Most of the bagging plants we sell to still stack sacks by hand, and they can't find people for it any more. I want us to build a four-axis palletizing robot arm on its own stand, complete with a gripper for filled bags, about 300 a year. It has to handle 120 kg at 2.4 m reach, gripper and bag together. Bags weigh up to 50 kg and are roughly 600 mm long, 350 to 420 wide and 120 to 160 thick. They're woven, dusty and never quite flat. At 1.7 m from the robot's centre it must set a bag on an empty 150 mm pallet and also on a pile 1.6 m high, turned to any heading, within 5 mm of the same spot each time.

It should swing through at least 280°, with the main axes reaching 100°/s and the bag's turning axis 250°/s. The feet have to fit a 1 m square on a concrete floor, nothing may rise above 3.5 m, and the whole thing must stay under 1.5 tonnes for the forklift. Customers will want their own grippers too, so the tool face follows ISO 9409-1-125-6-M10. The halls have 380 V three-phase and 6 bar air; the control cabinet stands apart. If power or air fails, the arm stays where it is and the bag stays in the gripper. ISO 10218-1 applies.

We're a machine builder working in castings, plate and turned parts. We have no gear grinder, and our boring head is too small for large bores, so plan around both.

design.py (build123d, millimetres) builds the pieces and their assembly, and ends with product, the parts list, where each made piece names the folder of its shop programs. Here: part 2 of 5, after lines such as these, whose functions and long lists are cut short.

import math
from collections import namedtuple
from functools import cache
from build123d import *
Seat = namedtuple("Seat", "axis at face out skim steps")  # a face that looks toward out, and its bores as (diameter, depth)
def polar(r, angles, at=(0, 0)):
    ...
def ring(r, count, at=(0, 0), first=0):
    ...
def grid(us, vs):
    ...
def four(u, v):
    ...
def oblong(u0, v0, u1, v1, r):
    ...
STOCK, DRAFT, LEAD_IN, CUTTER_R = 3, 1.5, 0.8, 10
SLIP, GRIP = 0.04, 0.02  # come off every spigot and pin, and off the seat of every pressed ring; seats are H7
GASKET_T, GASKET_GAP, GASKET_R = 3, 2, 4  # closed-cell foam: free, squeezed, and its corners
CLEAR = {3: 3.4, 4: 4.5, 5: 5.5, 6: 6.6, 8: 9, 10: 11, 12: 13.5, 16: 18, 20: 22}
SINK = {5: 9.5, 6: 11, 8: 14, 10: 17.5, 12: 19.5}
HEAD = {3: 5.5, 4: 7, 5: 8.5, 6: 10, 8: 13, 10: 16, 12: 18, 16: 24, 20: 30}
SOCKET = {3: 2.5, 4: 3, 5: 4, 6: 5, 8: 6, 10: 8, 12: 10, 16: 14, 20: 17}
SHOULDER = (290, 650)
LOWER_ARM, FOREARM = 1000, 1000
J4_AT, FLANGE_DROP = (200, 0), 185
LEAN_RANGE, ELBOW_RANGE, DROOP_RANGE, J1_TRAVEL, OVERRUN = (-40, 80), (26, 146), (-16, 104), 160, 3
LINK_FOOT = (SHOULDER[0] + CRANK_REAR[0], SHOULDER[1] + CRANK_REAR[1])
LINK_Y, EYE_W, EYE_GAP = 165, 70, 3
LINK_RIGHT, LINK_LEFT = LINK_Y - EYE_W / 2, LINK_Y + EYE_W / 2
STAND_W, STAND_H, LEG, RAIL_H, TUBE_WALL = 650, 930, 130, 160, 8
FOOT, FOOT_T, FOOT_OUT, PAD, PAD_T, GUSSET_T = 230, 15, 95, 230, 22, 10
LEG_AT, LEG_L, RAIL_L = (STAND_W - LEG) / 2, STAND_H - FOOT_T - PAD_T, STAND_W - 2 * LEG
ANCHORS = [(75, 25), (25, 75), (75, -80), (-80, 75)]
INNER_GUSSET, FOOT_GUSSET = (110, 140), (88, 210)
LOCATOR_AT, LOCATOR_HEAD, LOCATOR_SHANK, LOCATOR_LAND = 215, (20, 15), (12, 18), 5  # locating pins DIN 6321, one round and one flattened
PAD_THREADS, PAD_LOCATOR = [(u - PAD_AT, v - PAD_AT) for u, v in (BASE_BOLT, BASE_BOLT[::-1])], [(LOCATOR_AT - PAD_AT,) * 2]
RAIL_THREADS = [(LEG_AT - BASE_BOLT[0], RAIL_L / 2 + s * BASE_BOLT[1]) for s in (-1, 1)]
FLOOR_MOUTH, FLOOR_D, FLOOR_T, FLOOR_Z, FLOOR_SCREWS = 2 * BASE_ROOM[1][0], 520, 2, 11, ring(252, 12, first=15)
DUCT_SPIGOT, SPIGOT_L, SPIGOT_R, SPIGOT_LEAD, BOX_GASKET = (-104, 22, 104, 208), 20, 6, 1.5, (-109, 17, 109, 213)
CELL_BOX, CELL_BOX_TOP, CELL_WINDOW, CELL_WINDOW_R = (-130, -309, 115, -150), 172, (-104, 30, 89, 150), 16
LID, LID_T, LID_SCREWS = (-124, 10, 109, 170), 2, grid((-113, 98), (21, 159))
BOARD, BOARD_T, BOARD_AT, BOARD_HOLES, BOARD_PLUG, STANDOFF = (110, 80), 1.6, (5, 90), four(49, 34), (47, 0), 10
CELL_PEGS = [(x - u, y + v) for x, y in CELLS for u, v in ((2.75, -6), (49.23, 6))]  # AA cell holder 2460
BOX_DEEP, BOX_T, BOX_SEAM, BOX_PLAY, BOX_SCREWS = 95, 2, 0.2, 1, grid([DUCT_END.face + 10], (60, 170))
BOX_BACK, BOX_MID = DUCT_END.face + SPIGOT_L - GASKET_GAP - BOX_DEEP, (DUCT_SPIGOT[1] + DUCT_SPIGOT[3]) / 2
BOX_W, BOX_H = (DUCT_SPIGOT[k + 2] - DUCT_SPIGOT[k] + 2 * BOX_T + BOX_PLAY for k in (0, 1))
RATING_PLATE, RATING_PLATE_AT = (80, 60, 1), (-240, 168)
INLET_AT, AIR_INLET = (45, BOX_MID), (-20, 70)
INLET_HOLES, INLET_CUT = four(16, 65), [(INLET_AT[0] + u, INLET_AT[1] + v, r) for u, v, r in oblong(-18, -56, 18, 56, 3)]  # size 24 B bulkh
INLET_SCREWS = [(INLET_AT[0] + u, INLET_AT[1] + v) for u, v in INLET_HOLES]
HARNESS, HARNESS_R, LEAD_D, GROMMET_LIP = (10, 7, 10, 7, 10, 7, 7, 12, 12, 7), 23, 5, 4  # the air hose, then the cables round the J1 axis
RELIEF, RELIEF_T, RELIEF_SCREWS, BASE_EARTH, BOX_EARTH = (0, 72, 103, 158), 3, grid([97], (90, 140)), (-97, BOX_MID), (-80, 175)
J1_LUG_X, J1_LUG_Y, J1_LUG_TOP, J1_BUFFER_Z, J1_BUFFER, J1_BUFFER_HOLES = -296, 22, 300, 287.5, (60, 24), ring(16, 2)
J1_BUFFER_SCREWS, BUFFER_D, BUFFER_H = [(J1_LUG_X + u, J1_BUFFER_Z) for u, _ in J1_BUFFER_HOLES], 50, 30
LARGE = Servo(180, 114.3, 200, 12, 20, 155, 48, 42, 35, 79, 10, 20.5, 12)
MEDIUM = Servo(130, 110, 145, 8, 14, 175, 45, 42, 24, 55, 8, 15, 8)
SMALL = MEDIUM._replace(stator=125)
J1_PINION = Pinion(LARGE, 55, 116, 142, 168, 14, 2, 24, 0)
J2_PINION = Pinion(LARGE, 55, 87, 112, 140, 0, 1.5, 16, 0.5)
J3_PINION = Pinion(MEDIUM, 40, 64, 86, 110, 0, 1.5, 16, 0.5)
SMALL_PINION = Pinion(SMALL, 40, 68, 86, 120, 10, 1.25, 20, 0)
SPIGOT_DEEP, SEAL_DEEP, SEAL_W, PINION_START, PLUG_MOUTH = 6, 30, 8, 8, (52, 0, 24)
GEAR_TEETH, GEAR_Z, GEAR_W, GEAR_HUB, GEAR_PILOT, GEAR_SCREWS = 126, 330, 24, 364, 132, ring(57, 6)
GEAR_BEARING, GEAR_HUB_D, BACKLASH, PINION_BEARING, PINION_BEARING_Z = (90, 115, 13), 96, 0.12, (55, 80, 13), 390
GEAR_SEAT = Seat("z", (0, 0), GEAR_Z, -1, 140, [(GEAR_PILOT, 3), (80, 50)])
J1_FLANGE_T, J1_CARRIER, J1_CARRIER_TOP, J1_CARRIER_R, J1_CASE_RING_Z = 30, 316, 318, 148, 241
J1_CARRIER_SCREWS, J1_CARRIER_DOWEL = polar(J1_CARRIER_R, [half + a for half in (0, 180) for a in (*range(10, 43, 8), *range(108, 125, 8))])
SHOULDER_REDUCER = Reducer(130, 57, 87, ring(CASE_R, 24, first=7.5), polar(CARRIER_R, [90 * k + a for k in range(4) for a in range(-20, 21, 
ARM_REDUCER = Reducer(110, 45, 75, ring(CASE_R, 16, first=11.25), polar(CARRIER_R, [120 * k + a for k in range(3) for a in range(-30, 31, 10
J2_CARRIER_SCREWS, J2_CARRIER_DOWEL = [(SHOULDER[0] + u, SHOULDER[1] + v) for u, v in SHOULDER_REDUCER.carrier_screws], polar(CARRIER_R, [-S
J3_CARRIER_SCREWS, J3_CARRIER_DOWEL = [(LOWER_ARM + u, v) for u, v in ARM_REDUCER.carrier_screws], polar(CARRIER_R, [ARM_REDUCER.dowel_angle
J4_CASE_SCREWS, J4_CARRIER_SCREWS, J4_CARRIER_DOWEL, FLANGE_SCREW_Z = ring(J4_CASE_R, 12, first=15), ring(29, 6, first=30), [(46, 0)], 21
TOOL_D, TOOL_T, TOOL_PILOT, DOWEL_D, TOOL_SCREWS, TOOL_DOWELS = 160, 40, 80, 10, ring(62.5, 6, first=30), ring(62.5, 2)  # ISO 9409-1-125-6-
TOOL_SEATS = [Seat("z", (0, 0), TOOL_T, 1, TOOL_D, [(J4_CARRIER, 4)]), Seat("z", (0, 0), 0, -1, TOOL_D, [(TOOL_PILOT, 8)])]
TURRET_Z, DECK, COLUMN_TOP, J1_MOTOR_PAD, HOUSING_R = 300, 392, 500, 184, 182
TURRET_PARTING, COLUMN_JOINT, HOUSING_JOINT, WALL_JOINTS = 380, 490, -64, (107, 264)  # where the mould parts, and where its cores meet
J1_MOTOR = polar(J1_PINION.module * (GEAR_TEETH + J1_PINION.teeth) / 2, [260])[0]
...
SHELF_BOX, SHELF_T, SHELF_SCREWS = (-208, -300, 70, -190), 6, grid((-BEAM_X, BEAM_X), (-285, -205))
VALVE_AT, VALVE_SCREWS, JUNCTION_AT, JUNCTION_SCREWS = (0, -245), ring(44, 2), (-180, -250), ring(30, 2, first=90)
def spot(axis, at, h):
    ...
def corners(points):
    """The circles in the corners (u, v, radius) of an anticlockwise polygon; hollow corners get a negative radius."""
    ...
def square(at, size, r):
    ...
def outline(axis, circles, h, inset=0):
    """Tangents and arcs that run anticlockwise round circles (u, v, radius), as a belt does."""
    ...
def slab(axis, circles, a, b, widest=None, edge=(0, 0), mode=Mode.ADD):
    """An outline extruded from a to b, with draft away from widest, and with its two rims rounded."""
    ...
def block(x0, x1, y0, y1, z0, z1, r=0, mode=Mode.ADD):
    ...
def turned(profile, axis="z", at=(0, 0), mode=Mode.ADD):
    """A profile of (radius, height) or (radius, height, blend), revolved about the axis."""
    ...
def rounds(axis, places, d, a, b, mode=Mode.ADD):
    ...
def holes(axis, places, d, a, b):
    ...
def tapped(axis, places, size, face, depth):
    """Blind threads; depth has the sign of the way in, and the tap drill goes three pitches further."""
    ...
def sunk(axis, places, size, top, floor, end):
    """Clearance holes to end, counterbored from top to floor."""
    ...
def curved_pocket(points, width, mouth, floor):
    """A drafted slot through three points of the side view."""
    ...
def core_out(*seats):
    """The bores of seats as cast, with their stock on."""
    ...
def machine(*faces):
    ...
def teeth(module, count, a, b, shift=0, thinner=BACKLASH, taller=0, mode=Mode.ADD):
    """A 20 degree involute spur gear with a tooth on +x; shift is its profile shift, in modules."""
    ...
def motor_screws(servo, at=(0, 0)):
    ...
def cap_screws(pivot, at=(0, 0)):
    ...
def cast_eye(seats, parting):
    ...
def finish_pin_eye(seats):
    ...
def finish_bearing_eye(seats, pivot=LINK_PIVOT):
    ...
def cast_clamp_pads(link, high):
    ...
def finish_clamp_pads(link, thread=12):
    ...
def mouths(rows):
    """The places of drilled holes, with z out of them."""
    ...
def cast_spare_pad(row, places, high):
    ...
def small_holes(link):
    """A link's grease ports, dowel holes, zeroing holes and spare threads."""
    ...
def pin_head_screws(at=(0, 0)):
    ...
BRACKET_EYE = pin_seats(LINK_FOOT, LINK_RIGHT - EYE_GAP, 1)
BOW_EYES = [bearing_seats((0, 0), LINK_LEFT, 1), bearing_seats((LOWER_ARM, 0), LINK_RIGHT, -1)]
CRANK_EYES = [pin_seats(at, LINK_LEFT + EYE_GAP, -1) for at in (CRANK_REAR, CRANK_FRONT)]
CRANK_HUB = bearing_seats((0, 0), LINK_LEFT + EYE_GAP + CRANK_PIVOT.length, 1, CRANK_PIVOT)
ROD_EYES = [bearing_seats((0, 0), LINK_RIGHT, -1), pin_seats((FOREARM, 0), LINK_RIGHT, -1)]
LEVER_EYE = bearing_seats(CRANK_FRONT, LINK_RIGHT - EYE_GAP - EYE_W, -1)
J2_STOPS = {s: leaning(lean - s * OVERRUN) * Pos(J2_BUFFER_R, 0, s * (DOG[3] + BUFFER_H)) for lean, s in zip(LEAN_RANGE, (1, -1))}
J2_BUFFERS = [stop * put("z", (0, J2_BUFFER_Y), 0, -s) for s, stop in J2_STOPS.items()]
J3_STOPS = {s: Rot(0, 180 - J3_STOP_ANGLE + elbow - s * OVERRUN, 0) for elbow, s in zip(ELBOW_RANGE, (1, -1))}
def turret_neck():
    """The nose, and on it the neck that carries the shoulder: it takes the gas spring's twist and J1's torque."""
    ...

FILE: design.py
@cache
def turret_casting():
    low, rim, (inner, outer), spare = TURRET_Z - STOCK, J2_SEAT.face + STOCK, WALL_JOINTS, SPARE_THREADS["turret"][0]
    with BuildPart() as turret:
        turned([(0, low), (255, low), (254, 316, 5), (241, 332, 12), (239, DECK, 6), (0, DECK)])
        slab("z", TUBE_FLANGE, DECK - 2, TUBE_SEAT.face + STOCK, DECK - 2)
        slab("z", [(J1_LUG_X, 0, 14), (-228, 0, 26)], low, 322, low, (0, 3))  # ear for J1's zeroing pin
        slab("z", corners(LEFT_DECK), 370, DECK - 1, TURRET_PARTING, (6, 3))
        # shoulder housing on its neck, and the nose's three ribs
        add(turret_neck())
        cast_spare_pad(spare, spare.places, 8)
        for y in (-128, -78, -28):
            add(Solid.make_loft([outline("z", oblong(180, y - half, front, y + half, 3), z) for z, half, front in ((308, 9, 254 + y / 4), (372, 11, 299))], True))
        turned([(0, rim), (HOUSING_R - 1, rim), (HOUSING_R, HOUSING_JOINT), (HOUSING_R - 1, -104, 22), (150, -124, 14), (140, J2_DOME_Y, 8), (0, J2_DOME_Y)], "y", SHOULDER)
        slab("y", square(SHOULDER, 188, 22), J2_MOTOR_SEAT.face - STOCK, -140, -140)
        slab("y", [(SHOULDER[0], SHOULDER[1] + z, r) for z, r in ((J2_ZERO_R, 14), (160, 28))], *J2_EAR_Y, sum(J2_EAR_Y) / 2, (3, 3))  # ear for J2's zeroing pin
        with Locations(J2_INLET.frame):
            slab("y", oblong(130, -14, J2_INLET_R, 14, 4), J2_INLET.places[0][0] - 13, -100, edge=(3, 0))
        for s, stop in J2_STOPS.items():
            with Locations(stop):
                slab("y", corners([(x, s * z, r) for x, z, r in ((-60, 0, 5), (33, 0, 3), (-3, 34, 10), (-100, 76, 5))][::s]), J2_BUFFER_Y - BUFFER_D / 2, J2_BUFFER_Y + BUFFER_D / 2 - 1, edge=(3, 3))
        # column of the J1 motor
        turned([(0, DECK - 8), (76, DECK - 8), (78, 452, 20), (90, 484), (0, 484)], at=J1_MOTOR)
        slab("z", square(J1_MOTOR, J1_MOTOR_PAD, 20), 478, COLUMN_TOP + STOCK, COLUMN_JOINT, (6, 0))
        for at in motor_screws(LARGE, J1_MOTOR):
            turned([(0, 458), (10, 458, 4), (17, 480), (0, 480)], at=at)
        # walls that carry the gas spring and the rear link
        slab("y", corners(LEFT_WALL), WALL_Y - 22, WALL_Y, outer, (4, 4))
        holes("y", [HARNESS_HOLE], 56, WALL_Y - 22, WALL_Y)
        cast_clamp_pads("turret", 6)
        slab("y", oblong(-298, 380, -113, 612, 5), 97, 118, inner, (4, 4))
        slab("y", oblong(-255, 601, -110, BRACKET_PAD.face + STOCK + 1, 7), 45, 135, inner, (4, 4))
        block(-302, -264, 100, 262, 607, 624, 4)
        for y0, y1 in ((84, 126), (240, WALL_Y - 1)):
            block(TURRET_BACK - STOCK, -266, y0, y1, 381, 627, 4)
        # pockets underneath and the pinion's room
        for pocket, top in DRUM_POCKETS:
            slab("z", pocket, low, top, low, (0, 12), Mode.SUBTRACT)
        turned([(0, GEAR_Z - 4), (36, GEAR_Z - 4, 5), (37, 403), (44, 410), (44, 458, 5), (0, 458)], at=J1_MOTOR, mode=Mode.SUBTRACT)
        core_out(TURRET_SEAT, TUBE_SEAT, J1_MOTOR_SEAT, J2_SEAT, J2_MOTOR_SEAT)
    return turret.part


def make_turret():
    with BuildPart() as turret:
        add(turret_casting())
        machine(TURRET_SEAT, TUBE_PAD, TUBE_SEAT, J1_MOTOR_SEAT, J2_SEAT, J2_MOTOR_SEAT, BRACKET_PAD, SPRING_PAD, J1_EAR_PAD)
        sunk("z", J1_CARRIER_SCREWS, 12, COLUMN_TOP, DECK - 2, J1_CARRIER_TOP)  # four go down through the J1 motor's flange
        sunk("y", J2_CARRIER_SCREWS, 10, J2_DOME_Y - 1, J2_DOME_Y + 15, J2_CARRIER_Y)
        tapped("z", motor_screws(LARGE, J1_MOTOR), 12, COLUMN_TOP, -23)
        tapped("y", motor_screws(LARGE, SHOULDER), 12, J2_MOTOR_SEAT.face, 23)
        tapped("z", TUBE_SCREWS, 6, TUBE_SEAT.face, -12)
        tapped("z", BRACKET_SCREWS, 10, BRACKET_PAD.face, -20)
        tapped("x", SPRING_PAD_SCREWS, 12, TURRET_BACK, 23)
        tapped("z", STRIKER_SCREWS, 10, TURRET_Z, 18)
        holes("z", STRIKER_DOWELS, STOP_DOWEL, TURRET_Z, TURRET_Z + STOP_DOWEL_HOLE)
        with Locations(*J2_BUFFERS):
            tapped("z", [(0, 0)], 10, 0, -18)
        small_holes("turret")
        with Locations(*mouths([J2_INLET])):
            turned([(0, -J2_INLET.depth - 3.2), ((PORT_D - PORT_PITCH) / 2, -J2_INLET.depth), (0, -J2_INLET.depth)], mode=Mode.SUBTRACT)  # drill point
        holes("z", [J1_MOTOR], PINION_BEARING[1] - GRIP, PINION_BEARING_Z, PINION_BEARING_Z + 20)
        finish_clamp_pads("turret")
    return turret.part


@cache
def lower_arm_skin():
    head, spare = (LOWER_ARM, 0), SPARE_THREADS["lower arm"][0]
    with BuildPart() as arm:
        add(Solid.make_loft([outline("y", ARM_OUTLINE, y, inset) for y, inset in ARM_LAYERS], True))
        add(Solid.make_loft([outline("y", circles, y) for y, circles in ARM_FLARE]))
        slab("y", [(0, 0, ARM_DISC_R), (219, -36, 20), (219, 36, 20)], ARM_FOOT_SEAT.face - STOCK, ARM_DISC_Y, ARM_DISC_Y, (0, ARM_DISC_BLEND))
        slab("y", [(*head, 163), (770, 283, -195), (700, 20, 55), (720, -82, 50)], 113, 192, ARM_PARTING, (2, 8))
        slab("y", [(*head, 159)], ARM_HEAD_SEAT.face - STOCK, 120, 120)
        slab("y", [(*J3_STOP_SEAT.at, J3_STOP_SEAT.skim / 2 - 2)], J3_STOP_SEAT.face - STOCK, 120, 120)
        slab("y", [(*head, 139)], HEAD_FLOOR, 194, 194, (4, 0), Mode.SUBTRACT)
        slab("y", [(*head, 51)], HEAD_FLOOR - 2, ARM_PIN_SEAT.face + STOCK, HEAD_FLOOR - 2)
        for angle in (60, 180, 300):
            slab("y", [(*polar(r, [angle], head)[0], 7) for r in (45, 142)], HEAD_FLOOR - 2, 187, HEAD_FLOOR - 2, (0, 3))
        for row in PORTS["lower arm"]:
            for at in row.places:
                slab("y", [(*at, 12)], row.face - PORT_BOSS - 2, row.face, row.face - PORT_BOSS - 2, (0, 1.5))
        cast_clamp_pads("lower arm", 8)
        cast_spare_pad(spare, spare.places, 32)
    return arm.part


@cache
def lower_arm_rooms():
    """The hollow of the beam with its fork and windows, the hollow of the flare, and the eye in the front wall."""
    (x, z, long, wide), zeroing = ARM_WINDOW, ZERO_HOLES["lower arm"][0].places[0]
    with BuildPart() as room:
        add(Solid.make_loft([outline("y", ARM_ROOM, y, inset) for y, inset in ARM_ROOM_LAYERS], True))
        slab("y", [(*J3_STOP_SEAT.at, J3_STOP_BOSS), (*zeroing, 20)], 100, 190, 100, (0, 8), Mode.SUBTRACT)
        slab("y", ARM_NECK, ARM_FLARE_JOINT, 125, 125)
        # fork for the gas spring, with a boss in each cheek
        slab("y", corners(ARM_FORK), *ARM_FORK_Y, ARM_PARTING)
        slab("y", [(90, -145, 44), (138, -145, 44), (218, 48, 30), (160, 48, 30)], *ARM_FORK_Y, ARM_PARTING)
        for s in (-1, 1):
            rounds("y", [SPRING_HEAD], 56, SPRING_Y + s * 22, SPRING_Y + s * 50, Mode.SUBTRACT)
        slab("y", [(x + s * (long - wide) / 2, z, wide / 2) for s in (-1, 1)], 70, 125, 125)
        slab("y", [ARM_EYE], 262, 320, 262)
        slab("y", corners(ARM_CHEEK_WINDOW), 228, 320, 228)
    with BuildPart() as eye:
        slab("z", [ARM_FRONT_EYE], -250, -150, -196)
    return [room.part, Solid.make_loft([outline("y", circles, y) for y, circles in ARM_FLARE_ROOM], True), eye.part]


def make_lower_arm():
    with BuildPart() as arm:
        add(lower_arm_skin())
        for room in lower_arm_rooms():
            add(room, mode=Mode.SUBTRACT)
        machine(ARM_FOOT_SEAT, ARM_HEAD_SEAT, ARM_PIN_SEAT, ARM_COVER_SEAT, J3_STOP_SEAT, ARM_GATE)
        tapped("y", SHOULDER_REDUCER.case_screws + DOG_SCREWS, 12, ARM_FOOT_SEAT.face, 24)
        holes("y", DOG_DOWELS, STOP_DOWEL, ARM_FOOT_SEAT.face, ARM_FOOT_SEAT.face + STOP_DOWEL_HOLE)
        sunk("y", J3_CARRIER_SCREWS, 10, HEAD_FLOOR + 1, HEAD_FLOOR - 11, J3_CARRIER_Y)
        floor = LINK_LEFT - CRANK_PIVOT.grip
        sunk("y", ring(PIN_SCREW_R, 6, ARM_PIN_SEAT.at, 30), 6, floor - PIN_WALL, floor - PIN_WALL + 8, floor)
        holes("y", [SPRING_HEAD], SPRING_PIN, 96, ARM_LEFT)
        tapped("y", ring(COVER_SCREW_R, 6, SPRING_HEAD), 6, ARM_COVER_SEAT.face, -12)
        tapped("y", pin_head_screws(SPRING_HEAD), 6, HEAD_PIN_Y, -12)
        tapped("y", [J3_STOP_SEAT.at], 10, J3_STOP_FLOOR, 20)
        small_holes("lower arm")
        finish_clamp_pads("lower arm")
    return arm.part


def forearm_beam(wall):
    sections = []
    for x, right, left, bottom, top, crease, bevel in FORE_ROWS:
        right, left, bottom, top, crease = right + wall, left - wall, bottom + wall, top - wall, max(crease - wall, 14)
        points = [(0, bottom, 60), (left, bottom + 2, 10), (left, top - 2, 10), (0, top, 60), (right + 11, top - 2, 7), (right, top - crease, 12),
                  (right, bottom + bevel, 10), (right + bevel, bottom + 2, 10)]
        sections.append(outline("x", corners(points), x))
    return Solid.make_loft(sections)


def lug_outline(side):
    return corners([(x, side * z, r) for x, z, r in FORE_LUG][::side])


def stop_lugs():
    """They reach past the J3 reducer's flange, to meet the elbow's stop close to its root."""
    with BuildPart() as lugs:
        for side, stop in J3_STOPS.items():
            with Locations(stop):
                slab("y", lug_outline(side), -6, FORE_LUG_Y, 0)
        slab("y", [(0, 0, FORE_HEAD_R + 5)], FORE_CASE_SEAT.face - 2, FORE_LUG_Y, FORE_LUG_Y, mode=Mode.SUBTRACT)
    return lugs.part


@cache
def forearm_skin():
    first, last = polar(NOSE_CAM_R - 2.5, (DROOP_RANGE[0] - OVERRUN, DROOP_RANGE[1] + OVERRUN), (FOREARM, 0))
    with BuildPart() as arm:
        add(forearm_beam(0))
        slab("y", [(0, 0, FORE_HEAD_R)], FORE_RIM_Y, FORE_CASE_SEAT.face + STOCK, 0, (7, 0))
        slab("y", [(FOREARM, 0, NOSE_R)], -NOSE_Y - STOCK, NOSE_Y + STOCK, 0, (3, 3))
        slab("y", [(FOREARM, 0, 10), (*first, 3), (FOREARM, 0, NOSE_CAM_R), (*last, 3)], -NOSE_CAM_W / 2, NOSE_CAM_W / 2, 0)
        slab("y", [(*polar(r, [FORE_EAR])[0], end) for r, end in ((J3_ZERO_R, 14), (140, 26))], -6, FORE_EAR_Y, 0, (3, 3))  # ear for J3's zeroing pin
        add(stop_lugs())
        cast_clamp_pads("forearm", 22)
        turned([(0, FORE_RIM_Y - 9), (149, FORE_RIM_Y - 9), (147, -60, 10), (134, -52, 8), (130, DISH_Y, 10), (0, DISH_Y)], "y", mode=Mode.SUBTRACT)
        slab("y", square((0, 0), 140, 16), J3_MOTOR_SEAT.face - STOCK, 0, 0)
    return arm.part

@cache
def forearm_room():
    with BuildPart() as room:
        add(forearm_beam(FORE_WALL))
        holes("y", [(0, 0)], 2 * FORE_HEAD_R + 6, -100, 100)
        holes("y", [(FOREARM, 0)], 2 * NOSE_R + 6, -100, 100)
        with Locations(J3_STOPS[1]):
            slab("y", lug_outline(1), 5, 50, 50, mode=Mode.SUBTRACT)  # the lug's root
        for window in FORE_WINDOWS:
            slab("y", window, -120, -50, -50)
        slab("y", FORE_WINDOWS[-1], 30, 100, 30)
    return room.part


def make_forearm():
    with BuildPart() as arm:
        add(forearm_skin())
        add(forearm_room(), mode=Mode.SUBTRACT)
        machine(FORE_CASE_SEAT, J3_MOTOR_SEAT, *NOSE_SEATS)
        tapped("y", ARM_REDUCER.case_screws, 12, FORE_CASE_SEAT.face, -24)
        tapped("y", motor_screws(MEDIUM), 8, J3_MOTOR_SEAT.face, 18)
        small_holes("forearm")
        finish_clamp_pads("forearm", 15)
    return arm.part


@cache
def wrist_casting():
    x, spare = J4_AT[0], SPARE_THREADS["wrist"][0]
    with BuildPart() as wrist:
        slab("z", [(x, 0, WRIST_R), (12, WRIST_R - 12, 12), (12, 12 - WRIST_R, 12)], WRIST_FLOOR, 165, WRIST_PARTING, (8, 0))
        slab("z", [(x, 0, WRIST_R - 15), (-40, WRIST_R - 31, 16), (-40, 31 - WRIST_R, 16)], WRIST_PARTING, 170, 170, (6, 0), Mode.SUBTRACT)
        # the shell falls away to the right, and both walls toward the pivot
        slab("x", corners([(-140, 52, 0), (-90, 52, 30), (45, WRIST_RIM, 30), (140, WRIST_RIM, 0), (140, 200, 0), (-140, 200, 0)]), -10, 340, mode=Mode.SUBTRACT)
        slab("y", corners([(-20, 30, 0), (150, 30, 12), (150, 200, 0), (-20, 200, 0)]), -140, 0, mode=Mode.SUBTRACT)
        slab("y", corners([(-20, 10, 0), (130, 70, 0), (250, 180, 0), (-20, 180, 0)]), 60, 140, mode=Mode.SUBTRACT)
        for y in (WRIST_JOINT - 30, WRIST_JOINT + 30):
            slab("y", corners(WRIST_WINDOW), WRIST_JOINT, y, y, mode=Mode.SUBTRACT)
        slab("z", oblong(-40, -CHEEK_IN - 8, 76, CHEEK_IN + 8, 12), -70, 0, -70, mode=Mode.SUBTRACT)
        slab("y", WRIST_LEVER, 88, 123, WRIST_JOINT, (2, 6))
        cast_eye(LEVER_EYE, WRIST_JOINT)
        for s in (-1, 1):
            slab("y", [(0, 0, LINK_PIVOT.boss / 2 + 1)], s * CHEEK_IN, s * (CHEEK_Y + STOCK), s * WRIST_JOINT, (4, 3))
        turned([(0, J4_CASE_SEAT.face - STOCK), (90, J4_CASE_SEAT.face - STOCK), (91.5, WRIST_FLOOR - 10, 12), (102, WRIST_FLOOR + 2), (83, WRIST_FLOOR + 4),
                (82, J4_MOTOR_SEAT.face + STOCK), (0, J4_MOTOR_SEAT.face + STOCK)], at=J4_AT)
        slab("y", oblong(172, -28, 248, 28, 8), PLUG_PAD.face - STOCK, -107, -107)
        slab("z", oblong(*LIMIT_POST, 4), WRIST_PARTING, LIMIT_POST_TOP, WRIST_PARTING, (0, 2))
        for u, v in spare.places:
            cast_spare_pad(spare, grid([u], (v - 6, v + 6)), 8)
        cast_clamp_pads("wrist", 26)
        core_out(J4_MOTOR_SEAT, J4_CASE_SEAT, *LEVER_EYE, *CHEEK_SEATS)
    return wrist.part


def make_wrist_housing():
    with BuildPart() as wrist:
        add(wrist_casting())
        machine(J4_MOTOR_SEAT, J4_CASE_SEAT, PLUG_PAD)
        finish_bearing_eye(LEVER_EYE)
        for seat in CHEEK_SEATS:
            finish_bearing_eye([seat])
        tapped("z", motor_screws(SMALL, J4_AT), 8, J4_MOTOR_SEAT.face, -18)
        tapped("z", [(J4_AT[0] + u, v) for u, v in J4_CASE_SCREWS], 8, J4_CASE_SEAT.face, 18)
        tapped("y", PLUG_PAD_SCREWS, 6, PLUG_PAD.face, 15)
        holes("x", [(0, 0)], LIMIT_THREAD[0], LIMIT_POST[0], LIMIT_POST[2])
        small_holes("wrist")
        finish_clamp_pads("wrist")
    return wrist.part


@cache
def crank_skin():
    with BuildPart() as crank:
        slab("y", CRANK_OUTLINE, CRANK_Y - 20, CRANK_Y + 23, CRANK_Y, (6, 4))
        add(Solid.make_loft([outline("y", CRANK_OUTLINE, CRANK_Y + y, inset) for y, inset in ((4, 20), (24, 14))], True), mode=Mode.SUBTRACT)
        for eye in (CRANK_HUB, *CRANK_EYES):
            cast_eye(eye, CRANK_Y)
        for s in (-1, 1):
            curved_pocket(CRANK_SLOT, CRANK_SLOT_W + 6, CRANK_Y + 21 * s, CRANK_Y)
        cast_clamp_pads("crank", 26)
    return crank.part


def make_bell_crank():
    with BuildPart() as crank:
        add(crank_skin())
        finish_bearing_eye(CRANK_HUB, CRANK_PIVOT)
        for eye in CRANK_EYES:
            finish_pin_eye(eye)
        finish_clamp_pads("crank")
    return crank.part


@cache
def upper_rod_skin():
    with BuildPart() as rod:
        slab("y", ROD_OUTLINE, LINK_Y - BAR_W / 2, LINK_Y + BAR_W / 2, LINK_Y, (5, 5))
        for s in (-1, 1):
            for a, b in ROD_POCKETS:
                slab("y", oblong(a, -POCKET_W / 2, b, POCKET_W / 2, 18), LINK_Y + s * WEB / 2, LINK_Y + s * BAR_W / 2, LINK_Y + s * BAR_W / 2, (5, 0), Mode.SUBTRACT)
        for eye in ROD_EYES:
            cast_eye(eye, LINK_Y)
        for at in ROD_BOSSES:
            slab("y", [(*at, 17)], LINK_Y, LINK_Y + BAR_W / 2 + 3, LINK_Y, (0, 2))
    return rod.part


def make_upper_rod():
    with BuildPart() as rod:
        add(upper_rod_skin())
        finish_bearing_eye(ROD_EYES[0])
        finish_pin_eye(ROD_EYES[1])
        tapped("y", ROD_BOSSES, 8, LINK_Y + BAR_W / 2 + 3, -12)  # for the user's own cables
    return rod.part


@cache
def rear_link_skin():
    with BuildPart() as link:
        slab("y", BOW_OUTLINE, LINK_Y - BAR_W / 2, LINK_Y + BAR_W / 2, LINK_Y, (5, 5))
        for s in (-1, 1):
            for points in (BOW_POCKET, [(LOWER_ARM - u, v) for u, v in BOW_POCKET]):
                curved_pocket(points, POCKET_W + 6, LINK_Y + s * BAR_W / 2, LINK_Y + s * WEB / 2)
        for eye in BOW_EYES:
            cast_eye(eye, LINK_Y)
        for at in BOW_HOLES:
            slab("y", [(*at, 16)], LINK_Y - BAR_W / 2 - 3, LINK_Y + BAR_W / 2 + 3, LINK_Y, (2, 2))
    return link.part


def make_rear_link():
    with BuildPart() as link:
        add(rear_link_skin())
        for eye in BOW_EYES:
            finish_bearing_eye(eye)
        holes("y", BOW_HOLES, 8, LINK_RIGHT, LINK_LEFT)  # for cable ties
    return link.part


@cache
def link_bracket_skin():
    z = BRACKET_PAD.face
    with BuildPart() as bracket:
        slab("y", oblong(-252, z - STOCK - 1, -107, z + 20, 5), 46, 135, BRACKET_Y, (3, 3))
        slab("y", [(-236, z + 18, 12), (-122, z + 18, 12), (*LINK_FOOT, 30), (-40, 690, 185)], *BRACKET_WEB, BRACKET_Y, (5, 5))
        for s in (-1, 1):
            slab("y", [(-192, z + 42, 10), (-160, z + 42, 10), (-160, 765, 9)], BRACKET_Y, BRACKET_Y + 22 * s, BRACKET_Y + 22 * s, mode=Mode.SUBTRACT)
        cast_eye(BRACKET_EYE, BRACKET_Y)
    return bracket.part


def make_link_bracket():
    z = BRACKET_PAD.face
    with BuildPart() as bracket:
        add(link_bracket_skin())
        finish_pin_eye(BRACKET_EYE)
        machine(BRACKET_FOOT)
        sunk("z", BRACKET_SCREWS, 10, z + 22, z + 18, z)
        holes("z", BRACKET_DOWELS, PEG_D, z, z + PEG_L / 2 + 2)
    return bracket.part


@cache
def spring_bracket_skin():
    face, (x, z) = TURRET_BACK + STOCK, SPRING_FOOT
    with BuildPart() as bracket:
        slab("x", oblong(86, 430, 278, 620, 14), TURRET_BACK - 22, face, face, (4, 0))
        for y0, y1 in ((95, 123), (247, 275)):
            add(Solid.make_loft([outline("x", oblong(y0 + lean, z - high, y1 - lean, z + high, 6), h) for h, high, lean in ((-318, 62, 0), (-372, 26, 1.5), (-388, 10, 3))], True))
        slab("x", oblong(110, z - 27, 260, z + 27, 24), x - 29, -318, -318, (16, 0))
        slab("x", oblong(SPRING_Y - 17, 482, SPRING_Y + 17, 574, 10), -375, face, -375, mode=Mode.SUBTRACT)
    return bracket.part


def make_spring_bracket():
    with BuildPart() as bracket:
        add(spring_bracket_skin())
        machine(SPRING_BRACKET_FOOT, SPRING_SLOT, FOOT_PIN_SEAT)
        sunk("x", SPRING_PAD_SCREWS, 12, TURRET_BACK - 23, TURRET_BACK - 20, TURRET_BACK)
        holes("y", [SPRING_FOOT], SPRING_PIN, 90, 280)
        tapped("y", pin_head_screws(SPRING_FOOT), 6, FOOT_PIN_SEAT.face, -12)
    return bracket.part


# ---------------------------------------------------------------- pedestal
def box_tube(wide, high, long, vent):
    with BuildPart() as tube:
        with BuildSketch():
            RectangleRounded(wide, high, TUBE_WALL)
            Rectangle(wide - 2 * TUBE_WALL, high - 2 * TUBE_WALL, mode=Mode.SUBTRACT)
        extrude(amount=long)
        holes("y", [(0, vent)], 6.6, 0, high)  # vent for welding
    return tube.part


def make_leg():
    return box_tube(LEG, LEG, LEG_L, RAIL_H / 2)


def make_rail():
    return box_tube(LEG, RAIL_H, RAIL_L, RAIL_L / 2)


def make_top_rail():
    with BuildPart() as rail:
        add(make_rail())
        holes("y", RAIL_THREADS, 20, -RAIL_H / 2, 0)
    return rail.part


def make_foot():
    with BuildPart() as foot:
        slab("z", square((0, 0), FOOT, 5), 0, FOOT_T)
        holes("z", ANCHORS, CLEAR[16], 0, FOOT_T)
    return foot.part


def make_top_pad():
    with BuildPart() as pad:
        slab("z", square((0, 0), PAD, 8), 0, PAD_T)
        holes("z", PAD_THREADS, 20, 0, PAD_T)
        holes("z", PAD_LOCATOR, LOCATOR_SHANK[0], 0, PAD_T)
    return pad.part


def gusset(wide, high):
    with BuildPart() as plate:
        with BuildSketch():
            Polygon((8, 0), (wide, 0), (wide, 5), (5, high), (0, high), (0, 8), align=None)
        extrude(amount=GUSSET_T / 2, both=True)
    return plate.part


def make_inner_gusset():
    return gusset(*INNER_GUSSET)


def make_foot_gusset():
    return gusset(*FOOT_GUSSET)


# ---------------------------------------------------------------- base fittings
def make_connector_box():
    """Its four corners meet edge to edge, and are welded shut from the back to the rim."""
    y, z0, z1, r = BOX_W / 2, BOX_MID - BOX_H / 2, BOX_MID + BOX_H / 2, 2 * BOX_T
    with BuildPart() as box:
        for axis, (v0, v1), (a, b) in (("z", (-y, y), (z0 + r, z1 - r)), ("y", (z0, z1), (r - y, y - r))):
            outer = Face(outline(axis, corners([(BOX_BACK, v0, r), (BOX_BACK + BOX_DEEP, v0, 0), (BOX_BACK + BOX_DEEP, v1, 0), (BOX_BACK, v1, r)]), a + 0.5))
            inner = Face(outline(axis, oblong(BOX_BACK + BOX_T, v0 + BOX_T, 0, v1 - BOX_T, BOX_T), a + 0.5))
            extrude(outer - inner, amount=b - a - 1, dir=spot(axis, (0, 0), 1))
            for v in (v0, v1 - BOX_T):
                slab(axis, oblong(BOX_BACK + r + 1, v, BOX_BACK + BOX_DEEP, v + BOX_T, 0), a - BOX_T + BOX_SEAM, b + BOX_T - BOX_SEAM)
        slab("x", INLET_CUT, BOX_BACK, BOX_BACK + BOX_T, mode=Mode.SUBTRACT)
        holes("x", INLET_SCREWS, CLEAR[4], BOX_BACK, BOX_BACK + BOX_T)
        holes("y", BOX_SCREWS, CLEAR[6], -y, y)
        holes("x", [AIR_INLET], BULKHEAD_HOLE, BOX_BACK, BOX_BACK + BOX_T)
        holes("x", [BOX_EARTH], CLEAR[5], BOX_BACK, BOX_BACK + BOX_T)
    return box.part


def make_box_gasket():
    with BuildPart() as gasket:
        slab("z", oblong(*BOX_GASKET, GASKET_R), 0, GASKET_T)
        slab("z", oblong(*DUCT_SPIGOT, SPIGOT_R), 0, GASKET_T, mode=Mode.SUBTRACT)
    return gasket.part


def make_lid_gasket():
    with BuildPart() as gasket:
        slab("z", oblong(*LID, GASKET_R), 0, GASKET_T)
        slab("z", oblong(*CELL_WINDOW, CELL_WINDOW_R), 0, GASKET_T, mode=Mode.SUBTRACT)
        holes("z", LID_SCREWS, CLEAR[5], 0, GASKET_T)
    return gasket.part


def make_floor_gasket():
    with BuildPart() as gasket:
        add(sleeve(FLOOR_MOUTH, FLOOR_D, GASKET_T))
        holes("z", FLOOR_SCREWS, CLEAR[5], 0, GASKET_T)
    return gasket.part


def make_floor_plate():
    with BuildPart() as plate:
        rounds("z", [(0, 0)], FLOOR_D, 0, FLOOR_T)
        holes("z", FLOOR_SCREWS, CLEAR[5], 0, FLOOR_T)
    return plate.part


def make_seal_plate():
    with BuildPart() as plate:
        add(sleeve(TUBE_WAY.steps[0][0], SEAL_PLATE_D, SEAL_PLATE_T))
        holes("z", SEAL_PLATE_SCREWS, CLEAR[5], 0, SEAL_PLATE_T)
    return plate.part


def make_rating_plate():
    with BuildPart() as plate:
        with BuildSketch():
            RectangleRounded(*RATING_PLATE[:2], 3)
        extrude(amount=RATING_PLATE[2])
    return plate.part


def make_harness_plate():
    with BuildPart() as plate:
        slab("z", oblong(*RELIEF, 5), 0, RELIEF_T)
        holes("z", [INLET_AT], TUBE_BORE, 0, RELIEF_T)
        holes("z", RELIEF_SCREWS, CLEAR[5], 0, RELIEF_T)
    return plate.part


def make_battery_lid():
    with BuildPart() as lid:
        slab("z", oblong(*LID, GASKET_R), 0, LID_T)
        holes("z", LID_SCREWS, CLEAR[5], 0, LID_T)
        with Locations(BOARD_AT):
            holes("z", BOARD_HOLES, 4.2, 0, LID_T)  # for flush standoffs
    return lid.part


def make_battery_board():
    with BuildPart() as board:
        with BuildSketch():
            Rectangle(*BOARD)
        extrude(amount=BOARD_T)
        holes("z", BOARD_HOLES, 3.2, 0, BOARD_T)
        holes("z", CELL_PEGS, 2.64, 0, BOARD_T)
    return board.part


def make_striker():
    """Its tongue widens, so that each flank lands flat on its buffer."""
    left = math.radians(180 - J1_TRAVEL - OVERRUN)
    flank = lambda x, r: (x, (J1_LUG_Y + BUFFER_H - x * math.sin(left)) / math.cos(left), r)
    side = [(212, -76, 5), (250, -76, 8), flank(256, 8), flank(332, 4)]
    with BuildPart() as striker:
        slab("z", corners(side + [(x, -y, r) for x, y, r in side[::-1]]), 0, STRIKER_T)
        holes("z", STRIKER_SCREWS, CLEAR[10], 0, STRIKER_T)
        holes("z", STRIKER_DOWELS, STOP_DOWEL, STRIKER_T - STOP_DOWEL_HOLE, STRIKER_T)
    return striker.part


def make_stop_dog():
    with BuildPart() as dog:
        block(DOG[0], DOG[2], DOG[1], DOG[3], 0, DOG_T)
        slab("z", [(*at, CUTTER_R) for at in DOG_SCREWS], DOG_T - DOG_SLOT, DOG_T, mode=Mode.SUBTRACT)
        holes("z", DOG_SCREWS, CLEAR[12], 0, DOG_T)
        holes("z", DOG_DOWELS, STOP_DOWEL, 0, STOP_DOWEL_HOLE)
        holes("z", [(J2_ZERO_R, 0)], PEG_D, 0, DOG_T)
    return dog.part


def make_conduit_bracket():
    with BuildPart() as bracket:
        slab("z", corners(BRACKET_OUTLINE), 0, BRACKET_T)
        holes("z", BRACKET_HOLES, CLEAR[6], 0, BRACKET_T)
        holes("z", CLAMP_SCREWS, 6, 0, BRACKET_T)
    return bracket.part


def make_canted_bracket():
    flat, line = make_conduit_bracket(), Plane.YZ.offset(CANT_AT)
    with BuildPart() as bracket:
        add(flat.split(line, Keep.BOTTOM))
        revolve(bracket.faces().sort_by(Axis.X)[-1], Axis((CANT_AT, 0, 2 * BRACKET_T), (0, -1, 0)), CANT)
        add(CANTED * flat.split(line))
    return bracket.part


def make_harness_cover():
    (x0, y0, x1, y1), t, x, z = HOOD, HOOD_T, HOOD_STEP, HOOD_RISE
    with BuildPart() as cover:
        slab("y", corners([(x0, 0, 0), (x, 0, 2 * t), (x, z - t, t), (x1, z - t, 0), (x1, z, 0), (x - t, z, 2 * t), (x - t, t, t), (x0, t, 0)]), y0, y1)
        holes("z", HOOD_SCREWS, CLEAR[6], 0, t)
        slab("z", HOOD_WINDOW, z - t, z, mode=Mode.SUBTRACT)
    return cover.part


def make_plug_bracket():
    y, t, x = PLUG_PAD.face, PLUG_SHELF_T, (PLUG_PAD.box[0], PLUG_PAD.box[2])
    with BuildPart() as bracket:
        slab("x", corners([(y, PLUG_SHELF_FOOT, 0), (y, PLUG_SHELF, 2 * t), (y - PLUG_SHELF_OUT, PLUG_SHELF, 0), (y - PLUG_SHELF_OUT, PLUG_SHELF - t, 0),
                           (y - t, PLUG_SHELF - t, t), (y - t, PLUG_SHELF_FOOT, 0)]), *x)
        holes("y", PLUG_PAD_SCREWS, CLEAR[6], y - t, y)
        holes("z", TOOL_PLUGS, BULKHEAD_HOLE, PLUG_SHELF - t, PLUG_SHELF)
    return bracket.part


def make_cable_tube():
    """It turns with the turret and keeps J1's grease from the cables: an O-ring seals its head, and a lip seal its foot."""
    groove, start, end = TUBE_GROOVE
    with BuildPart() as tube:
        shaft(TUBE_STEPS, TUBE_FOOT)
        add(sleeve(groove, TUBE_SEAT.skim, end - start).translate((0, 0, start)), mode=Mode.SUBTRACT)
        holes("z", [(0, 0)], TUBE_BORE, TUBE_FOOT, TUBE_STEPS[-1][1])
        with PolarLocations(0, 2):
            block(TUBE_D / 2, TUBE_NECK, -TUBE_D, TUBE_D, TUBE_STEPS[-2][1], TUBE_STEPS[-1][1], mode=Mode.SUBTRACT)
    return tube.part


def make_tube_flange():
    with BuildPart() as flange:
        slab("z", TUBE_FLANGE, 0, TUBE_FLANGE_T)
        with BuildSketch():
            Circle((TUBE_NECK + TUBE_FLANGE_PLAY) / 2)
            Rectangle(TUBE_D + TUBE_FLANGE_PLAY, 2 * TUBE_NECK, mode=Mode.INTERSECT)
        extrude(amount=TUBE_FLANGE_T, mode=Mode.SUBTRACT)
        holes("z", TUBE_SCREWS, CLEAR[6], 0, TUBE_FLANGE_T)
    return flange.part


# ---------------------------------------------------------------- turned pieces
def stepped(steps, start=0, c=LEAD_IN):
    """The outside of a shaft from (diameter, end) steps, with every outer corner chamfered."""
    profile, z = [], start
    for k, (d, end) in enumerate(steps):
        before, after = steps[k - 1][0] if k else 0, steps[k + 1][0] if k + 1 < len(steps) else 0
        profile += [(d / 2 - c, z), (d / 2, z + c)] if d - before > 2 * c else [(d / 2, z)]
        profile += [(d / 2, end - c), (d / 2 - c, end)] if d - after > 2 * c else [(d / 2, end)]
        z = end
    return profile


def shaft(steps, start=0):
    turned([(0, start), *stepped(steps, start), (0, steps[-1][1])])


def sleeve(bore, outer, long):
    with BuildPart() as tube:
        turned([(bore / 2, 0), (outer / 2, 0), (outer / 2, long), (bore / 2, long)])
    return tube.part


def stack_end(p):
    """Where the outer bearing ends."""
    return CONE_AT + 2 * p.wide + SLEEVE_L


def nut_steps(p, end):
    """A bearing seat, its thread relief and the lock nut's thread; the bearing ends at end."""
    return [(p.bore, end - 3), (p.bore - 2.4, end + 1), (p.bore, end + p.nut_h + 2.5)]


def pin_steps(p):
    return [(p.root - SLIP, CONE_AT), *nut_steps(p, stack_end(p))]


def tab_slot(p, end):
    half = (p.tab + TAB_PLAY) / 2
    slab("x", oblong(-half, end - 3 - p.tab / 2, half, end + 20, p.tab / 2), p.bore / 2 - TAB_DEEP, p.bore, mode=Mode.SUBTRACT)


def pivot_pin(p):
    with BuildPart() as pin:
        shaft(pin_steps(p), -p.grip)
        tapped("z", ring(PIN_SCREW_R, 6, first=30), 6, -p.grip, 13)
        tab_slot(p, stack_end(p))
    return pin.part


def make_link_pin():
    return pivot_pin(LINK_PIVOT)


def make_crank_pin():
    return pivot_pin(CRANK_PIVOT)


def cup_sleeve(p):
    with BuildPart() as spacer:
        shaft([(p.outer - 0.2, SLEEVE_L)])
        holes("z", [(0, 0)], p.outer - 10, 0, SLEEVE_L)
    return spacer.part


def make_link_sleeve():
    return cup_sleeve(LINK_PIVOT)


def make_crank_sleeve():
    return cup_sleeve(CRANK_PIVOT)


def cup_depth(p):
    return EYE_GAP + p.length - (stack_end(p) - p.wide + p.cup)


def cap_steps(p):
    return [(p.boss - 4, 0), (p.outer - 0.15, 4), (p.outer - 4, 7.4), (p.outer - 0.15, cup_depth(p) - SHIM_T)]


def cap_room(p):
    """The hollow of a cap, as (radius, height): for the bearing's cage, then for the nut."""
    mouth = cup_depth(p) - SHIM_T
    return [(p.cage / 2, mouth), (p.cage / 2, mouth - CAGE_ROOM), (p.outer / 2 - 6, mouth - CAGE_ROOM), (p.outer / 2 - 6, 0)]


def bearing_cap(p):
    flange, (_, land), (groove, groove_end), spigot = cap_steps(p)
    with BuildPart() as cap:
        shaft([flange, spigot], -CAP_T)
        turned([(groove / 2, land), (p.outer, land), (p.outer, groove_end), (groove / 2, groove_end)], mode=Mode.SUBTRACT)
        turned([(0, spigot[1]), *cap_room(p), (0, 0)], mode=Mode.SUBTRACT)
        sunk("z", cap_screws(p), 6, -CAP_T, -4, 0)
    return cap.part


def make_link_cap():
    return bearing_cap(LINK_PIVOT)


def make_crank_cap():
    return bearing_cap(CRANK_PIVOT)


def make_wrist_cap():
    return bearing_cap(WRIST_PIVOT)


WRIST_CUP_Y = CHEEK_Y - cup_depth(LINK_PIVOT)
WRIST_SHOULDER = WRIST_CUP_Y - LINK_PIVOT.wide
WRIST_NUT_Y, WRIST_SPACER_L, WRIST_SPACER_BORE = WRIST_SHOULDER + LINK_PIVOT.cone, WRIST_SHOULDER - NOSE_Y, LINK_PIVOT.bore + 2 * SLIP
WRIST_SHAFT = [(LINK_PIVOT.bore, -WRIST_SHOULDER), (LINK_PIVOT.root, -NOSE_Y), (NOSE_BORE - SLIP / 2, NOSE_Y - 1), *nut_steps(LINK_PIVOT, WRIST_NUT_Y)]
FORK_SHAFT = [(FORK_BEARING[0], -BLOCK_X), (FORK_SHAFT_D - SLIP, BLOCK_X), (FORK_BEARING[0], FORK_SHAFT_L / 2)]


def make_wrist_shaft():
    """Its lock nut clamps the forearm's nose between the collar on the right and the spacer and cone on the left."""
    with BuildPart() as axle:
        shaft(WRIST_SHAFT, -WRIST_CUP_Y)
        tab_slot(LINK_PIVOT, WRIST_NUT_Y)
    return axle.part


def make_wrist_spacer():
    with BuildPart() as spacer:
        shaft([(LINK_PIVOT.root, WRIST_SPACER_L)])
        holes("z", [(0, 0)], WRIST_SPACER_BORE, 0, WRIST_SPACER_L)
    return spacer.part


def make_elbow_stop_pin():
    with BuildPart() as pin:
        shaft(J3_STOP_STEPS, -J3_STOP_GRIP)
        sunk("z", [(0, 0)], 10, J3_STOP_STEPS[-1][1], J3_STOP_SCREW_Z, -J3_STOP_GRIP)
    return pin.part


SPRING_PIN_STEPS = [(SPRING_PIN - SLIP, 0), (PIN_HEAD, PIN_HEAD_T)]


def make_spring_pin():
    """Two screws through its head keep it from turning and from walking out."""
    with BuildPart() as pin:
        shaft(SPRING_PIN_STEPS, -SPRING_PIN_L)
        holes("z", pin_head_screws(), CLEAR[6], 0, PIN_HEAD_T)
        tapped("z", [(0, 0)], 8, PIN_HEAD_T, -SPRING_PIN_THREAD)  # for a puller
    return pin.part


def make_pin_cover():
    with BuildPart() as cover:
        rounds("z", [(0, 0)], COVER_D, 0, COVER_T)
        holes("z", ring(COVER_SCREW_R, 6), CLEAR[6], 0, COVER_T)
        holes("z", [(0, 0)], CLEAR[8], 0, COVER_T)
    return cover.part


def pinion_steps(p):
    return [(p.sleeve, p.sleeve_end), (p.module * (p.teeth + 2 * p.shift - 2.5) - 1, p.neck_end), (p.module * (p.teeth + 2 * p.shift + 2), p.length)]


def draw_floor(p):
    return p.length - p.recess


def keyway_relief(s):
    """The groove that the slotting tool runs out into, as diameter, start and end."""
    start = PINION_START + 1.5 * s.shaft
    return 2 * s.key_top + 2, start, start + 5

# The teeth are hobbed and case-hardened, with backlash for what the quench moves: the shop has no gear grinder
def pinion(p):
    relief, keyway_end, relief_end = keyway_relief(p.servo)
    with BuildPart() as gear:
        shaft(pinion_steps(p)[:1], PINION_START)
        rounds("z", [(0, 0)], pinion_steps(p)[1][0], p.sleeve_end, p.neck_end)
        teeth(p.module, p.teeth, p.neck_end, p.length, p.shift)
        machine(Seat("z", (0, 0), PINION_START, -1, p.sleeve, [(p.servo.shaft, p.servo.reach - PINION_START)]))
        block(0, p.servo.key_top + 0.3, -p.servo.key / 2, p.servo.key / 2, PINION_START, keyway_end, mode=Mode.SUBTRACT)
        holes("z", [(0, 0)], relief, keyway_end, relief_end)
        holes("z", [(0, 0)], CLEAR[p.servo.draw], p.servo.reach, p.length)
        if p.recess:
            holes("z", [(0, 0)], SINK[p.servo.draw], draw_floor(p), p.length)
    return gear.part


def make_j1_pinion():
    return pinion(J1_PINION)


def make_j2_pinion():
    return pinion(J2_PINION)


def make_j3_pinion():
    return pinion(J3_PINION)


def make_small_pinion():
    return pinion(SMALL_PINION)


def make_centre_gear():
    top = GEAR_Z + GEAR_W
    with BuildPart() as gear:
        teeth(J1_PINION.module, GEAR_TEETH, GEAR_Z, top)
        rounds("z", [(0, 0)], GEAR_HUB_D, top, GEAR_HUB)
        turned([(0, GEAR_HUB), (GEAR_BEARING[0] / 2, GEAR_HUB), *stepped([(GEAR_BEARING[0], GEAR_HUB + GEAR_BEARING[2])])[2:], (0, GEAR_HUB + GEAR_BEARING[2])])
        machine(GEAR_SEAT)
        sunk("z", GEAR_SCREWS, 8, top, top - 9, GEAR_Z)
    return gear.part


def make_tool_flange():
    with BuildPart() as flange:
        shaft([(TOOL_D, TOOL_T)])
        machine(*TOOL_SEATS)
        sunk("z", J4_CARRIER_SCREWS, 12, 0, FLANGE_SCREW_Z, TOOL_T)  # inside the pilot, with their heads below its floor
        tapped("z", TOOL_SCREWS, 10, 0, 20)
        holes("z", TOOL_DOWELS, DOWEL_D, 0, 12)
        holes("z", [(0, 0)], FLANGE_WAY, FLANGE_PORT_Z, TOOL_T)  # J4's grease, on its way out
        small_holes("gripper")
    return flange.part


# ---------------------------------------------------------------- gripper
def make_adapter_plate():
    with BuildPart() as plate:
        slab("z", oblong(-ADAPTER[0] / 2, -ADAPTER[1] / 2, ADAPTER[0] / 2, ADAPTER[1] / 2, 8), BEAM_TOP, 0)
        sunk("z", TOOL_SCREWS, 10, BEAM_TOP, -9, 0)
        holes("z", TOOL_DOWELS, DOWEL_D, BEAM_TOP, 0)
        holes("z", ADAPTER_SCREWS, CLEAR[10], BEAM_TOP, 0)
    return plate.part


@cache
def beam_section():
    with BuildSketch() as section:
        RectangleRounded(*BEAM, 3)
        RectangleRounded(18, 26, 3, mode=Mode.SUBTRACT)
        with Locations(*four(BEAM[0] / 2, 18)):
            Rectangle(12, 8, mode=Mode.SUBTRACT)
    return section.sketch


BEAM_TAPS = [("y", [(0, y) for _, y in ADAPTER_SCREWS[:2]], 10, BEAM[1] / 2, -19), ("y", [(0, -y) for _, y in SHELF_SCREWS[:2]], 6, BEAM[1] / 2, -14),
             ("y", [(0, s * GUIDE_Y + y) for s in (-1, 1) for y in GUIDE_HOLES], 5, -BEAM[1] / 2, 13), ("y", [(0, y) for _, y in HANGER_SCREWS[:2]], 8, -BEAM[1] / 2, 16),
             *(("z", [(0, z - BEAM_TOP + BEAM[1] / 2) for _, z in END_SCREWS[:2]], 8, s * BEAM_L / 2, -18 * s) for s in (-1, 1))]


def make_beam():
    with BuildPart() as beam:
        extrude(beam_section(), amount=BEAM_L / 2, both=True)
        for row in BEAM_TAPS:
            tapped(*row)
    return beam.part


def make_end_plate():
    with BuildPart() as plate:
        slab("z", corners([(-70, BEAM_UNDER, 3), (JACK_X + 20, BEAM_UNDER, 3), (JACK_X + 20, JACK_Z + 24, 8), (70, JACK_Z + 24, 6), (70, BEAM_TOP, 3), (-70, BEAM_TOP, 3)]), 0, END_T)
        holes("z", END_SCREWS, CLEAR[8], 0, END_T)
        for x, z, wide in ((0, RAM_AT[1], 30), (JACK_X, JACK_Z, CLEAR[12])):  # open below, so that the slide comes off whole
            slab("z", [(x, z, wide / 2), (x, z - 30, wide / 2)], 0, END_T, mode=Mode.SUBTRACT)
    return plate.part


EAR_X = [s * (EAR_GAP + EAR_T) / 2 for s in (-1, 1)]
RUNNER_SCREWS = [(x + u, GUIDE_Y + v) for x in (-BEAM_X, BEAM_X) for u, v in RUNNER_HOLES]
BLOCK_HOLES = [(s * (BLOCK_X + BLOCK_T / 2), FORK_AT[0] + y) for s in (-1, 1) for y in BLOCK_SCREWS]
UNDER_SCREWS = [*((x, RAM_AT[0] + y) for x in EAR_X for y in EAR_SCREWS), *((JACK_X + x, LUG_Y) for x in LUG_SCREWS)]


def make_slide_plate():
    with BuildPart() as plate:
        slab("z", corners(SLIDE_HALF + [(-x, y, r) for x, y, r in SLIDE_HALF[::-1]]), SLIDE_TOP - SLIDE_T, SLIDE_TOP)
        for places, size in ((RUNNER_SCREWS, 5), (BLOCK_HOLES, 8), (UNDER_SCREWS, 6)):
            holes("z", places, CLEAR[size], SLIDE_TOP - SLIDE_T, SLIDE_TOP)
    return plate.part


BLOCK_TOP = SLIDE_TOP - SLIDE_T - FORK_AT[1]


def make_bearing_block():
    with BuildPart() as housing:
        block(-BLOCK_W / 2, BLOCK_W / 2, BLOCK_TOP - 80, BLOCK_TOP, 0, BLOCK_T)
        machine(BLOCK_SEAT)
        tapped("y", grid(BLOCK_SCREWS, [BLOCK_T / 2]), 8, BLOCK_TOP, -18)
    return housing.part


BLOCK_SEAT = Seat("z", (0, 0), 0, -1, 50, [(FORK_BEARING[1] - GRIP, FORK_BEARING[2]), (40, BLOCK_T + 1)])


def make_cylinder_ear():
    with BuildPart() as ear:
        slab("z", corners([(-EAR_W / 2, SLIDE_TOP, 1), (EAR_W / 2, SLIDE_TOP, 1), (EAR_W / 2, RAM_AT[1] + 24, 14), (-EAR_W / 2, RAM_AT[1] + 24, 14)]), -EAR_T / 2, EAR_T / 2)
        holes("z", [(0, RAM_AT[1])], EAR_BORE, -EAR_T, EAR_T)
        tapped("y", grid(EAR_SCREWS, [0]), 6, SLIDE_TOP, 17)
    return ear.part


def make_jack_lug():
    with BuildPart() as lug:
        block(-20, 20, -10, 10, SLIDE_TOP, JACK_Z + 18)
        holes("y", [(0, JACK_Z)], 12, -10, 10)
        tapped("z", grid(LUG_SCREWS, [0]), 6, SLIDE_TOP, 17)
    return lug.part


def make_fork_shaft():
    with BuildPart() as axle:
        shaft(FORK_SHAFT, -FORK_SHAFT_L / 2)
        holes("x", [(0, 0)], 8, -FORK_SHAFT_D, FORK_SHAFT_D)
    return axle.part


def make_fork_lever():
    with BuildPart() as lever:
        slab("z", LEVER_OUTLINE, -LEVER_T / 2, LEVER_T / 2)
        holes("z", [(0, 0)], FORK_SHAFT_D, -LEVER_T, LEVER_T)
        holes("z", [LEVER_TIP], LEVER_PIN, -LEVER_T, LEVER_T)
        holes("x", [(0, 0)], 8, -35, 35)
    return lever.part


def make_swing_arm():
    with BuildPart() as arm:
        slab("z", SWING_OUTLINE, -SWING_T / 2, SWING_T / 2)
        holes("z", [(0, 0)], SWING_BORE, -SWING_T, SWING_T)
        holes("x", [(TINE_BAR_AT[1], 0)], CLEAR[8], 30, 70)
        holes("x", [(TINE_BAR_AT[1], 0)], 22, SWING_SPOT, 70)
    return arm.part


def make_tine_bar():
    half = TINE_BAR / 2
    with BuildPart() as bar:
        block(-half, half, -half, half, -TINE_BAR_L / 2, TINE_BAR_L / 2)
        holes("y", grid([0], TINES), TINE_D + 0.5, -half, half)
        holes("x", [(0, s * (SWING_X + SWING_T / 2)) for s in (-1, 1)], 8, -half, half)
    return bar.part


def make_tine():
    with BuildPart() as tine:
        with BuildLine() as path:
            FilletPolyline((0, TINE_UP), (0, -TINE_DOWN), (-TINE_IN, -TINE_DOWN), radius=TINE_BEND)
        with BuildSketch(Plane.XZ.offset(-TINE_UP)):
            Circle(TINE_D / 2)
        sweep(path=path.line)
        chamfer([e for f in tine.faces().filter_by(GeomType.PLANE) for e in f.edges()], TINE_CHAMFER)
    return tine.part


def make_press_hanger():
    with BuildPart() as plate:
        slab("z", oblong(-HANGER[0] / 2, -HANGER[1] / 2, HANGER[0] / 2, HANGER[1] / 2, 5), PRESS_TOP, BEAM_UNDER)
        holes("z", HANGER_SCREWS + PRESS_SCREWS, CLEAR[8], PRESS_TOP, BEAM_UNDER)
    return plate.part


def make_press_plate():
    x, y = PRESS_BAR_L / 2, PRESS_BAR_Y + PRESS_BAR / 2
    side = [(x, -y, 3), (x, 30 - y, 3), (85, 30 - y, 15), (85, y - 30, 15), (x, y - 30, 3), (x, y, 3)]
    with BuildPart() as plate:
        slab("z", corners(side + [(-u, -v, r) for u, v, r in side]), PRESS_Z - PRESS_T, PRESS_Z)
        holes("z", PRESS_PLATE_SCREWS, CLEAR[8], PRESS_Z - PRESS_T, PRESS_Z)
        holes("z", grid(PRESS_BAR_SCREWS, (-PRESS_BAR_Y, PRESS_BAR_Y)), CLEAR[6], PRESS_Z - PRESS_T, PRESS_Z)
    return plate.part


def make_press_bar():
    with BuildPart() as bar:
        block(-PRESS_BAR_L / 2, PRESS_BAR_L / 2, -PRESS_BAR / 2, PRESS_BAR / 2, -PRESS_BAR, 0)
        tapped("z", grid(PRESS_BAR_SCREWS, [0]), 6, 0, -16)
    return bar.part


def make_valve_shelf():
    with BuildPart() as shelf:
        slab("z", oblong(*SHELF_BOX, 6), BEAM_TOP, BEAM_TOP + SHELF_T)
        holes("z", SHELF_SCREWS, CLEAR[6], BEAM_TOP, 0)
        with Locations(JUNCTION_AT):
            holes("z", JUNCTION_SCREWS, CLEAR[6], BEAM_TOP, 0)
            holes("z", [(0, 0)], 34, BEAM_TOP, 0)
        with Locations(VALVE_AT):
            holes("z", VALVE_SCREWS, 5, BEAM_TOP, 0)
    return shelf.part


# ---------------------------------------------------------------- bought pieces
@cache
def make_screw(size, long):
    with BuildPart() as screw:
        turned([(0, -long), (size / 2 - 0.6, -long), (size / 2, 0.6 - long), (size / 2, 0), (HEAD[size] / 2, 0), (HEAD[size] / 2, 0.9 * size), (HEAD[size] / 2 - 0.1 * size, size), (0, size)])
        hexagon(SOCKET[size], 0.45 * size, size, Mode.SUBTRACT)
    return screw.part


def hexagon(flats, a, b, mode=Mode.ADD):
    slab("z", [(*at, 0) for at in ring(flats / math.sqrt(3), 6)], a, b, mode=mode)


@cache
def make_nut(size, flats, high):
    with BuildPart() as nut:
        hexagon(flats, 0, high)
        holes("z", [(0, 0)], size, 0, high)
    return nut.part


@cache
def make_rod(d, a, b, socket=0):
    with BuildPart() as rod:
        shaft([(d, b)], a)
        if socket:
            hexagon(socket, b - socket, b, Mode.SUBTRACT)
    return rod.part


def make_slotted_pin(d, long):
    with BuildPart() as pin:
        with Locations((0, 0, -long / 2)):
            Cylinder(d / 2, long)
            chamfer(pin.edges().filter_by(GeomType.CIRCLE), 1.8, 0.75)
            Cylinder(d / 2 - 1.5, long, mode=Mode.SUBTRACT)
        with Locations((0, -d / 2, -long / 2)):
            Box(0.96, d, long, mode=Mode.SUBTRACT)
    return pin.part


def make_grommet(sizes, grip, lips):
    """It grips each cable in a hole of its own; its first lip lies on z = 0."""
    with BuildPart() as grommet:
        shaft([(TUBE_D, 0), (TUBE_BORE + 0.6, grip), (TUBE_D, grip + GROMMET_LIP)][:lips + 1], -GROMMET_LIP)
        for d, at in zip(sizes, ring(HARNESS_R, len(sizes))):
            holes("z", [at], d, -GROMMET_LIP, grip + GROMMET_LIP)
    return grommet.part


def make_tube_bush():
    with BuildPart() as bush:
        turned([(31, -GROMMET_LIP, 3), *stepped([(TUBE_D, 0), (TUBE_BORE + 0.6, 15)], -GROMMET_LIP), (31, 15, 1.5)])
    return bush.part


TERMINAL_MOUTH = (15, 0, 3.2)


def make_ring_terminal():
    with BuildPart() as terminal:
        add(sleeve(5.3, 10, 1))
        block(4, 9, -2, 2, 0, 1)
        rounds("x", [TERMINAL_MOUTH[1:]], 6, 7, TERMINAL_MOUTH[0])
        holes("x", [TERMINAL_MOUTH[1:]], 4, 7, TERMINAL_MOUTH[0])
    return terminal.part


def make_eye_bolt():
    with BuildPart() as bolt:
        turned([(0, -27), (7, -27), (8, -26), (8, 0), (17.5, 0), (17.5, 5), (4, 12), (0, 12)])
        with Locations(Location((0, 0, 32), (90, 0, 0))):
            Torus(24.5, 7)
    return bolt.part


def make_buffer():
    with BuildPart() as buffer:
        turned([(0, -15), (5, -15), (5, 0), (BUFFER_D / 2, 0), (BUFFER_D / 2, BUFFER_H, 4), (0, BUFFER_H)])
    return buffer.part
